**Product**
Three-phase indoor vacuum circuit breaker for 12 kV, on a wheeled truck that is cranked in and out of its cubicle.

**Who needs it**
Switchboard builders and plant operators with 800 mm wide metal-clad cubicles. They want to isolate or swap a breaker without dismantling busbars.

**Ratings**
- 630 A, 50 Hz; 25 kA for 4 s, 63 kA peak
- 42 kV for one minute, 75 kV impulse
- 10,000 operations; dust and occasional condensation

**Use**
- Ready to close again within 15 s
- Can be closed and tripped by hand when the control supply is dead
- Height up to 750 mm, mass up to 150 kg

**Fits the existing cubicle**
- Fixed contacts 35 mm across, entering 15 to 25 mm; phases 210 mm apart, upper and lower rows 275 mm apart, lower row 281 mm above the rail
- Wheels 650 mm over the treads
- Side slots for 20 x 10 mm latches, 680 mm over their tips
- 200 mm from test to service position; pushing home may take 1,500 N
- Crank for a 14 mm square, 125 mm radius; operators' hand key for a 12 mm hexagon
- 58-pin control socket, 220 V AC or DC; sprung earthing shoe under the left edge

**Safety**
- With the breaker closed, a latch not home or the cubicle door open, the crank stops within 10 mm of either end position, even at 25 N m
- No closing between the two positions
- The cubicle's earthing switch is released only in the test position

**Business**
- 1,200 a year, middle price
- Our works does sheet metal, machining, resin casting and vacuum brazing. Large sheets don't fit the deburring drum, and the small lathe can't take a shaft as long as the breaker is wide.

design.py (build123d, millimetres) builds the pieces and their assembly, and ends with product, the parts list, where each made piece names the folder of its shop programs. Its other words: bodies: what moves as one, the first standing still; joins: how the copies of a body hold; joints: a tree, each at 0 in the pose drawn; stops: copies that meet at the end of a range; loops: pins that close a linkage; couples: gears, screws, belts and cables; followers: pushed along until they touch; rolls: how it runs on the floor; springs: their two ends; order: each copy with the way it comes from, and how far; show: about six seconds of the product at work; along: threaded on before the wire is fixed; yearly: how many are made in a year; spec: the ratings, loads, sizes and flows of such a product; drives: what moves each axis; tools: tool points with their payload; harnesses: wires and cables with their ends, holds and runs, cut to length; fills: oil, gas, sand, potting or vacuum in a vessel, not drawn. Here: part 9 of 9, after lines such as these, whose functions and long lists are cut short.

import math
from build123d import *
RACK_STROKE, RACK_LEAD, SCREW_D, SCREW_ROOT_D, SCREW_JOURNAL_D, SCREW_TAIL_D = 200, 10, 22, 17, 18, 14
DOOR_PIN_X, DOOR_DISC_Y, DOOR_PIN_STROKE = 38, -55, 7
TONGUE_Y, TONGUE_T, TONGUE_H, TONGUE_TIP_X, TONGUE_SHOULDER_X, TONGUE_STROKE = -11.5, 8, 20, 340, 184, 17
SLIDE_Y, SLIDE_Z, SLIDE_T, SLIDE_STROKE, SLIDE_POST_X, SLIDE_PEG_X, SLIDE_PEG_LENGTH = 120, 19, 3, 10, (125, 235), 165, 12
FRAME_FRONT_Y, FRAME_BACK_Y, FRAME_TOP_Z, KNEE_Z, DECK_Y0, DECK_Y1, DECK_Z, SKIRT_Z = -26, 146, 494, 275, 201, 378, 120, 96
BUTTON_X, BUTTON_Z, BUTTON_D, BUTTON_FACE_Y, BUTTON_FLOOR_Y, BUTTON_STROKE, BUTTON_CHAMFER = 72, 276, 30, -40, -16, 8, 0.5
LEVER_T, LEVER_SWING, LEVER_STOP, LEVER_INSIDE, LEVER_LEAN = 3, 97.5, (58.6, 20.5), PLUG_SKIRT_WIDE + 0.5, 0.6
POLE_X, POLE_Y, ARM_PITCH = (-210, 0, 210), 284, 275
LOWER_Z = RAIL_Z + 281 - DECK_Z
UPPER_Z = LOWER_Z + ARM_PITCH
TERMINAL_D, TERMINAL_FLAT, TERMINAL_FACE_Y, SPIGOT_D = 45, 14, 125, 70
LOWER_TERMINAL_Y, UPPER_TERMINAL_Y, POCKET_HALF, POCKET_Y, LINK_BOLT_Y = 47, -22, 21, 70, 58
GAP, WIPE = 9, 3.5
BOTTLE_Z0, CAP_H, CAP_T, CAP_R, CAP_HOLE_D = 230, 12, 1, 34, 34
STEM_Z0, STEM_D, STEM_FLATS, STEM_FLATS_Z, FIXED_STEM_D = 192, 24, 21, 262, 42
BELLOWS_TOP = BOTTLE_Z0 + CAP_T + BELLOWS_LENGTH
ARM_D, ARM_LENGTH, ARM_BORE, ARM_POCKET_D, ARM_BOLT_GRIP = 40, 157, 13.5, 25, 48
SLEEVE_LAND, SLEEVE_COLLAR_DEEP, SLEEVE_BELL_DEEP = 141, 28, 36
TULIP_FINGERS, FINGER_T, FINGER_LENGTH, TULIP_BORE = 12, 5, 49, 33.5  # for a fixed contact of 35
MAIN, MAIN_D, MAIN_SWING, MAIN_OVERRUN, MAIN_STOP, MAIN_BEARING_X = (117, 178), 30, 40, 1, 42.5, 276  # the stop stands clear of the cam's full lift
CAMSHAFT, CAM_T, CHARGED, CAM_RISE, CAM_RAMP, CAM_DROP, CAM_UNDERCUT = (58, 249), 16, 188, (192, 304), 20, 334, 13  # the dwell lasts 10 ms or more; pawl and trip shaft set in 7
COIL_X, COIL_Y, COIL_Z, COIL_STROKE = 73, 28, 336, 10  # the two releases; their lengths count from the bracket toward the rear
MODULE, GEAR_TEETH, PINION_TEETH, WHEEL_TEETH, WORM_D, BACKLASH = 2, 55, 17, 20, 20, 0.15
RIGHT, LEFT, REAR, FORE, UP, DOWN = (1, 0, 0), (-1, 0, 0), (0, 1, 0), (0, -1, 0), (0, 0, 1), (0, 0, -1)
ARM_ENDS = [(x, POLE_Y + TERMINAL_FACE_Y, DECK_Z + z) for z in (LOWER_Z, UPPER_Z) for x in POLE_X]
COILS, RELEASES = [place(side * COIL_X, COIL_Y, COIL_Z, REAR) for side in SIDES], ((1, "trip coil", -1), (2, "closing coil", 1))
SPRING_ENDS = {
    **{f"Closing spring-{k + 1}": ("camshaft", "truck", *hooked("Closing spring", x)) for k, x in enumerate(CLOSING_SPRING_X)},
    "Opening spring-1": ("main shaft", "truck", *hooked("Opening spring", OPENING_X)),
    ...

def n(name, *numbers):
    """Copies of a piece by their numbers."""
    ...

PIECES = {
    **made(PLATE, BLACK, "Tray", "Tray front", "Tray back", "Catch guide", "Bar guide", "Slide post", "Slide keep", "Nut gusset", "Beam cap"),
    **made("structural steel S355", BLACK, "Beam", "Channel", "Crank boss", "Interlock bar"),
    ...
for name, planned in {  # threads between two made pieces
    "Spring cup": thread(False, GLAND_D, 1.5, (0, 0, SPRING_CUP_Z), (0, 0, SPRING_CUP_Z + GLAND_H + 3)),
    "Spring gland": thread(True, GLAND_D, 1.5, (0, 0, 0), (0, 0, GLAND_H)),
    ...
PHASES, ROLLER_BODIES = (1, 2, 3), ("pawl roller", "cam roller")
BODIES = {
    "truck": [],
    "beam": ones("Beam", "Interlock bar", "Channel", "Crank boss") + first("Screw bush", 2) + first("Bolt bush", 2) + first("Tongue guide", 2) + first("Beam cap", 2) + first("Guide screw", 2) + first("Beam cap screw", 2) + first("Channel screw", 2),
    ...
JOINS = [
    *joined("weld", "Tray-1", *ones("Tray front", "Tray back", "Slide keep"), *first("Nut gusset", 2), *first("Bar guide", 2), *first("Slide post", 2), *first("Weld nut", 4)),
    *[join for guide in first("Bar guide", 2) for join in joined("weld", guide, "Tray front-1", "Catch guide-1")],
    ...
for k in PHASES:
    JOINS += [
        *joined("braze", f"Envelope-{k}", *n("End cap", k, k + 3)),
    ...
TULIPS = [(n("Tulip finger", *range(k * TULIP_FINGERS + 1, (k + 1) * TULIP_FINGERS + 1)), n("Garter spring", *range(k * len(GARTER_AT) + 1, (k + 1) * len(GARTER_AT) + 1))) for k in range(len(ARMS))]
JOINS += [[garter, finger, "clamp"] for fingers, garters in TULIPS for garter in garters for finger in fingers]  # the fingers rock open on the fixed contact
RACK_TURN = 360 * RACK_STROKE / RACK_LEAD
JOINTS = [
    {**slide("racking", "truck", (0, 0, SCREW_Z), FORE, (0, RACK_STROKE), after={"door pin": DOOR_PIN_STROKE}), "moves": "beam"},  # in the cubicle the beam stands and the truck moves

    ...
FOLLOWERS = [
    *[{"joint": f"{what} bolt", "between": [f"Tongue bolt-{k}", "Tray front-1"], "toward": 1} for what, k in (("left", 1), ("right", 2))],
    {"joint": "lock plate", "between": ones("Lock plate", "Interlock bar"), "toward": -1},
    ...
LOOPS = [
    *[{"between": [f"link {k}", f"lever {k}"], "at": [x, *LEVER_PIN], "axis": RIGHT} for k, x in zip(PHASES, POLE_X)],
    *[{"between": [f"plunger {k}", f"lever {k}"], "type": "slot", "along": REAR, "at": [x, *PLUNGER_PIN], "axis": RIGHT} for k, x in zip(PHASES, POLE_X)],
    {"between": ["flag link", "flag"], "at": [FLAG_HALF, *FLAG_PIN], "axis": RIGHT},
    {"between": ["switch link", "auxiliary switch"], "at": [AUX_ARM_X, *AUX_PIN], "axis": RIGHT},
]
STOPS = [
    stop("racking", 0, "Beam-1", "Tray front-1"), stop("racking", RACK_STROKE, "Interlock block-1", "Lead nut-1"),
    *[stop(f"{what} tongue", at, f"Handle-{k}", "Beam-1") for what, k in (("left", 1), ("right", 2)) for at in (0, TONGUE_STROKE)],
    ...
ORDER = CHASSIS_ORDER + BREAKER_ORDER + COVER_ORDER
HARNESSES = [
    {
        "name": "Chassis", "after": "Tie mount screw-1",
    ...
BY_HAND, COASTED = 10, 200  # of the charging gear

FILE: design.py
SHOW = [
    *[({"left tongue": at * TONGUE_STROKE, "right tongue": at * TONGUE_STROKE, "earthing slide": at * SLIDE_STROKE}, 0.25) for at in (1, 0)],  # latched in the cubicle, whose earthing switch opens
    ({"plug lever": LEVER_SWING, "door pin": DOOR_PIN_STROKE}, 0.5),  # plug locked, door shut
    ({"racking screw": RACK_TURN, "roll": RACK_STROKE}, 1.4),  # racked in
    ({"charging worm": BY_HAND * WHEEL_TEETH * GEAR_TEETH / PINION_TEETH, "charging gear": BY_HAND}, 0.4),  # charged by hand
    ({"charging gear": CHARGED}, 0.8),  # and by the motor
    ({"charging gear": COASTED, "camshaft": CHARGED - COASTED}, 0.25),  # which runs out with the drive pawl lifted
    ({"closing coil": COIL_STROKE, "close button": BUTTON_STROKE}, 0.25),  # closed
    ({"camshaft": CAM_RISE[1] - CAM_RAMP / 2 - COASTED, "main shaft": MAIN_SWING + MAIN_OVERRUN}, 0.6),
    ({"camshaft": CAM_DROP - COASTED, "closing coil": 0, "close button": 0}, 0.4),  # the cam dwells while the latch sets
    ({"camshaft": 360 - COASTED, "main shaft": MAIN_SWING}, 0.3),  # held by the pawl
    ({"trip coil": COIL_STROKE, "trip button": BUTTON_STROKE}, 0.25),  # tripped
    ({"main shaft": 0}, 0.5),
    ({"trip coil": 0, "trip button": 0}, 0.25),
]

product = {
    "name": "Indoor withdrawable vacuum circuit breaker, 12 kV 630 A",
    "yearly": 1200,
    "pieces": PIECES,
    "bodies": BODIES,
    "joins": JOINS,
    "joints": JOINTS,
    "stops": STOPS,
    "loops": LOOPS,
    "followers": FOLLOWERS,
    "couples": [
        {"follows": "racking", "drive": "racking screw", "ratio": RACK_LEAD / 360, "between": ["Lead nut-1", "Lead screw-1"], "left": True},
        {"follows": "pinion", "drive": "charging gear", "ratio": -GEAR_TEETH / PINION_TEETH, "between": ["Pinion-1", "Charging gear-1"]},
        {"follows": "worm wheel", "drive": "charging worm", "ratio": -1 / WHEEL_TEETH, "between": ["Worm wheel-1", "Worm-1"]},
    ],
    "springs": [{"copy": copy, "from": [one, list(start)], "to": [other, list(end)]} for copy, (one, other, start, end) in SPRING_ENDS.items()]
    + [{"copy": f"Bellows-{k}", "from": ["truck", [x, POLE_Y, DECK_Z + BOTTLE_Z0 + CAP_T]], "to": [f"contact {k}", [x, POLE_Y, DECK_Z + BELLOWS_TOP]]} for k, x in zip(PHASES, POLE_X)]
    + [{"copy": f"Flexible link-{k}", "from": ["truck", [x, POLE_Y + LINK_BOLT_Y, DECK_Z + LOWER_Z - TERMINAL_FLAT]], "to": [f"contact {k}", [x, POLE_Y, DECK_Z + STEM_Z0]]} for k, x in zip(PHASES, POLE_X)],
    "drives": [
        {"joint": "charging gear", "by": ["Motor-1", "Motor hub-1"], "rated": 60, "peak": 64, "speed": 37, "brake": True},
        *[{"joint": body, "by": n("Coil case", k) + n("Armature", k), "rated": 30, "peak": 42, "speed": 1000, "brake": False} for k, body, _ in RELEASES],  # at the start and the end of the stroke, with the 4,100 ampere-turns of nine tenths of the voltage; the speed is an estimate
    ],
    "fills": [{"in": f"Envelope-{k}", "of": "vacuum", "litres": 0.4} for k in PHASES],
    "rolls": {"along": REAR, "wheels": [[f"wheel {k}", f"Wheel-{k}"] for k in range(1, 5)]},
    # Main circuit, 12 kV 630 A from the cubicle's fixed contacts: tulip, arm, upper terminal, fixed stem, contacts, moving stem, flexible link, lower terminal, arm, tulip.
    # Control supplies, 220 V AC or DC from the cubicle, each behind a two-pole miniature breaker of 4 A at most; they enter by the 58-pin plug X0 and the board's J1:
    #   motor, pins 25 and 35, 0.5 A: J5, charge switch 11-12, J2, Rectifier-3, the motor's leads;
    #   closing, pins 4 and 14, 0.48 A: anti-pump relay, J8, auxiliary switch 41-42, J5, charge switch 21-24, J6 or J7, X2, a position switch's 13-14, J3, Rectifier-2, the coil's leads;
    #   tripping, pins 31 and 30, 0.48 A: J8, auxiliary switch 53-54, J4, Rectifier-1, the coil's leads. Auxiliary switch 33-34 picks the anti-pump relay up.
    # Signals, dry contacts for up to 2 A at 220 V, through X1 to X0: closed (3 pairs), open (4 pairs), springs charged, springs discharged, and through X2 test and service position.
    # Earth: pin 1, 2.5 mm2 unbroken to the earth stud; partition, frame, mounting bolts, tray, and the copper bar that slides on the cubicle's earthing shoe.
    "harnesses": HARNESSES,
    "order": ORDER,
    "show": [{"move": move, "seconds": seconds} for move, seconds in SHOW],
    "spec": {
        "grams": 120000,
        "size": [2 * TONGUE_TIP_X, 706, 656],
        "volts": 12000, "amps": 630, "hz": 50, "ka": 25, "bil_kv": 75, "watts_lost": 54, "cooling": "AN", "ip": "IP00",
        "mates": [[fingers[0], "tulip 35", [x, y + SLEEVE_LAND + FINGER_LENGTH, z], list(REAR)] for (fingers, _), (x, y, z) in zip(TULIPS, ARM_ENDS)],
        "swap": {"pull": list(FORE), "grip": "Handle-1", "release": "latch", "live": False, "tools": True},
        "work": [{"drive": "racking screw", "by": "arm", "out": "racking", "travel": RACK_STROKE, "newtons": 1500},
                 {"drive": "main shaft", "by": "spring", "out": "plunger 2", "travel": GAP + WIPE}],
        "loads": [{"joint": "racking screw", "newton_metres": 25},
                  {"on": "Contact arm-5", "newtons": 720, "way": list(RIGHT), "at": [0, POLE_Y + TERMINAL_FACE_Y + ARM_LENGTH / 2, DECK_Z + UPPER_Z]}],  # 63 kA peak at 210 apart
    },
}
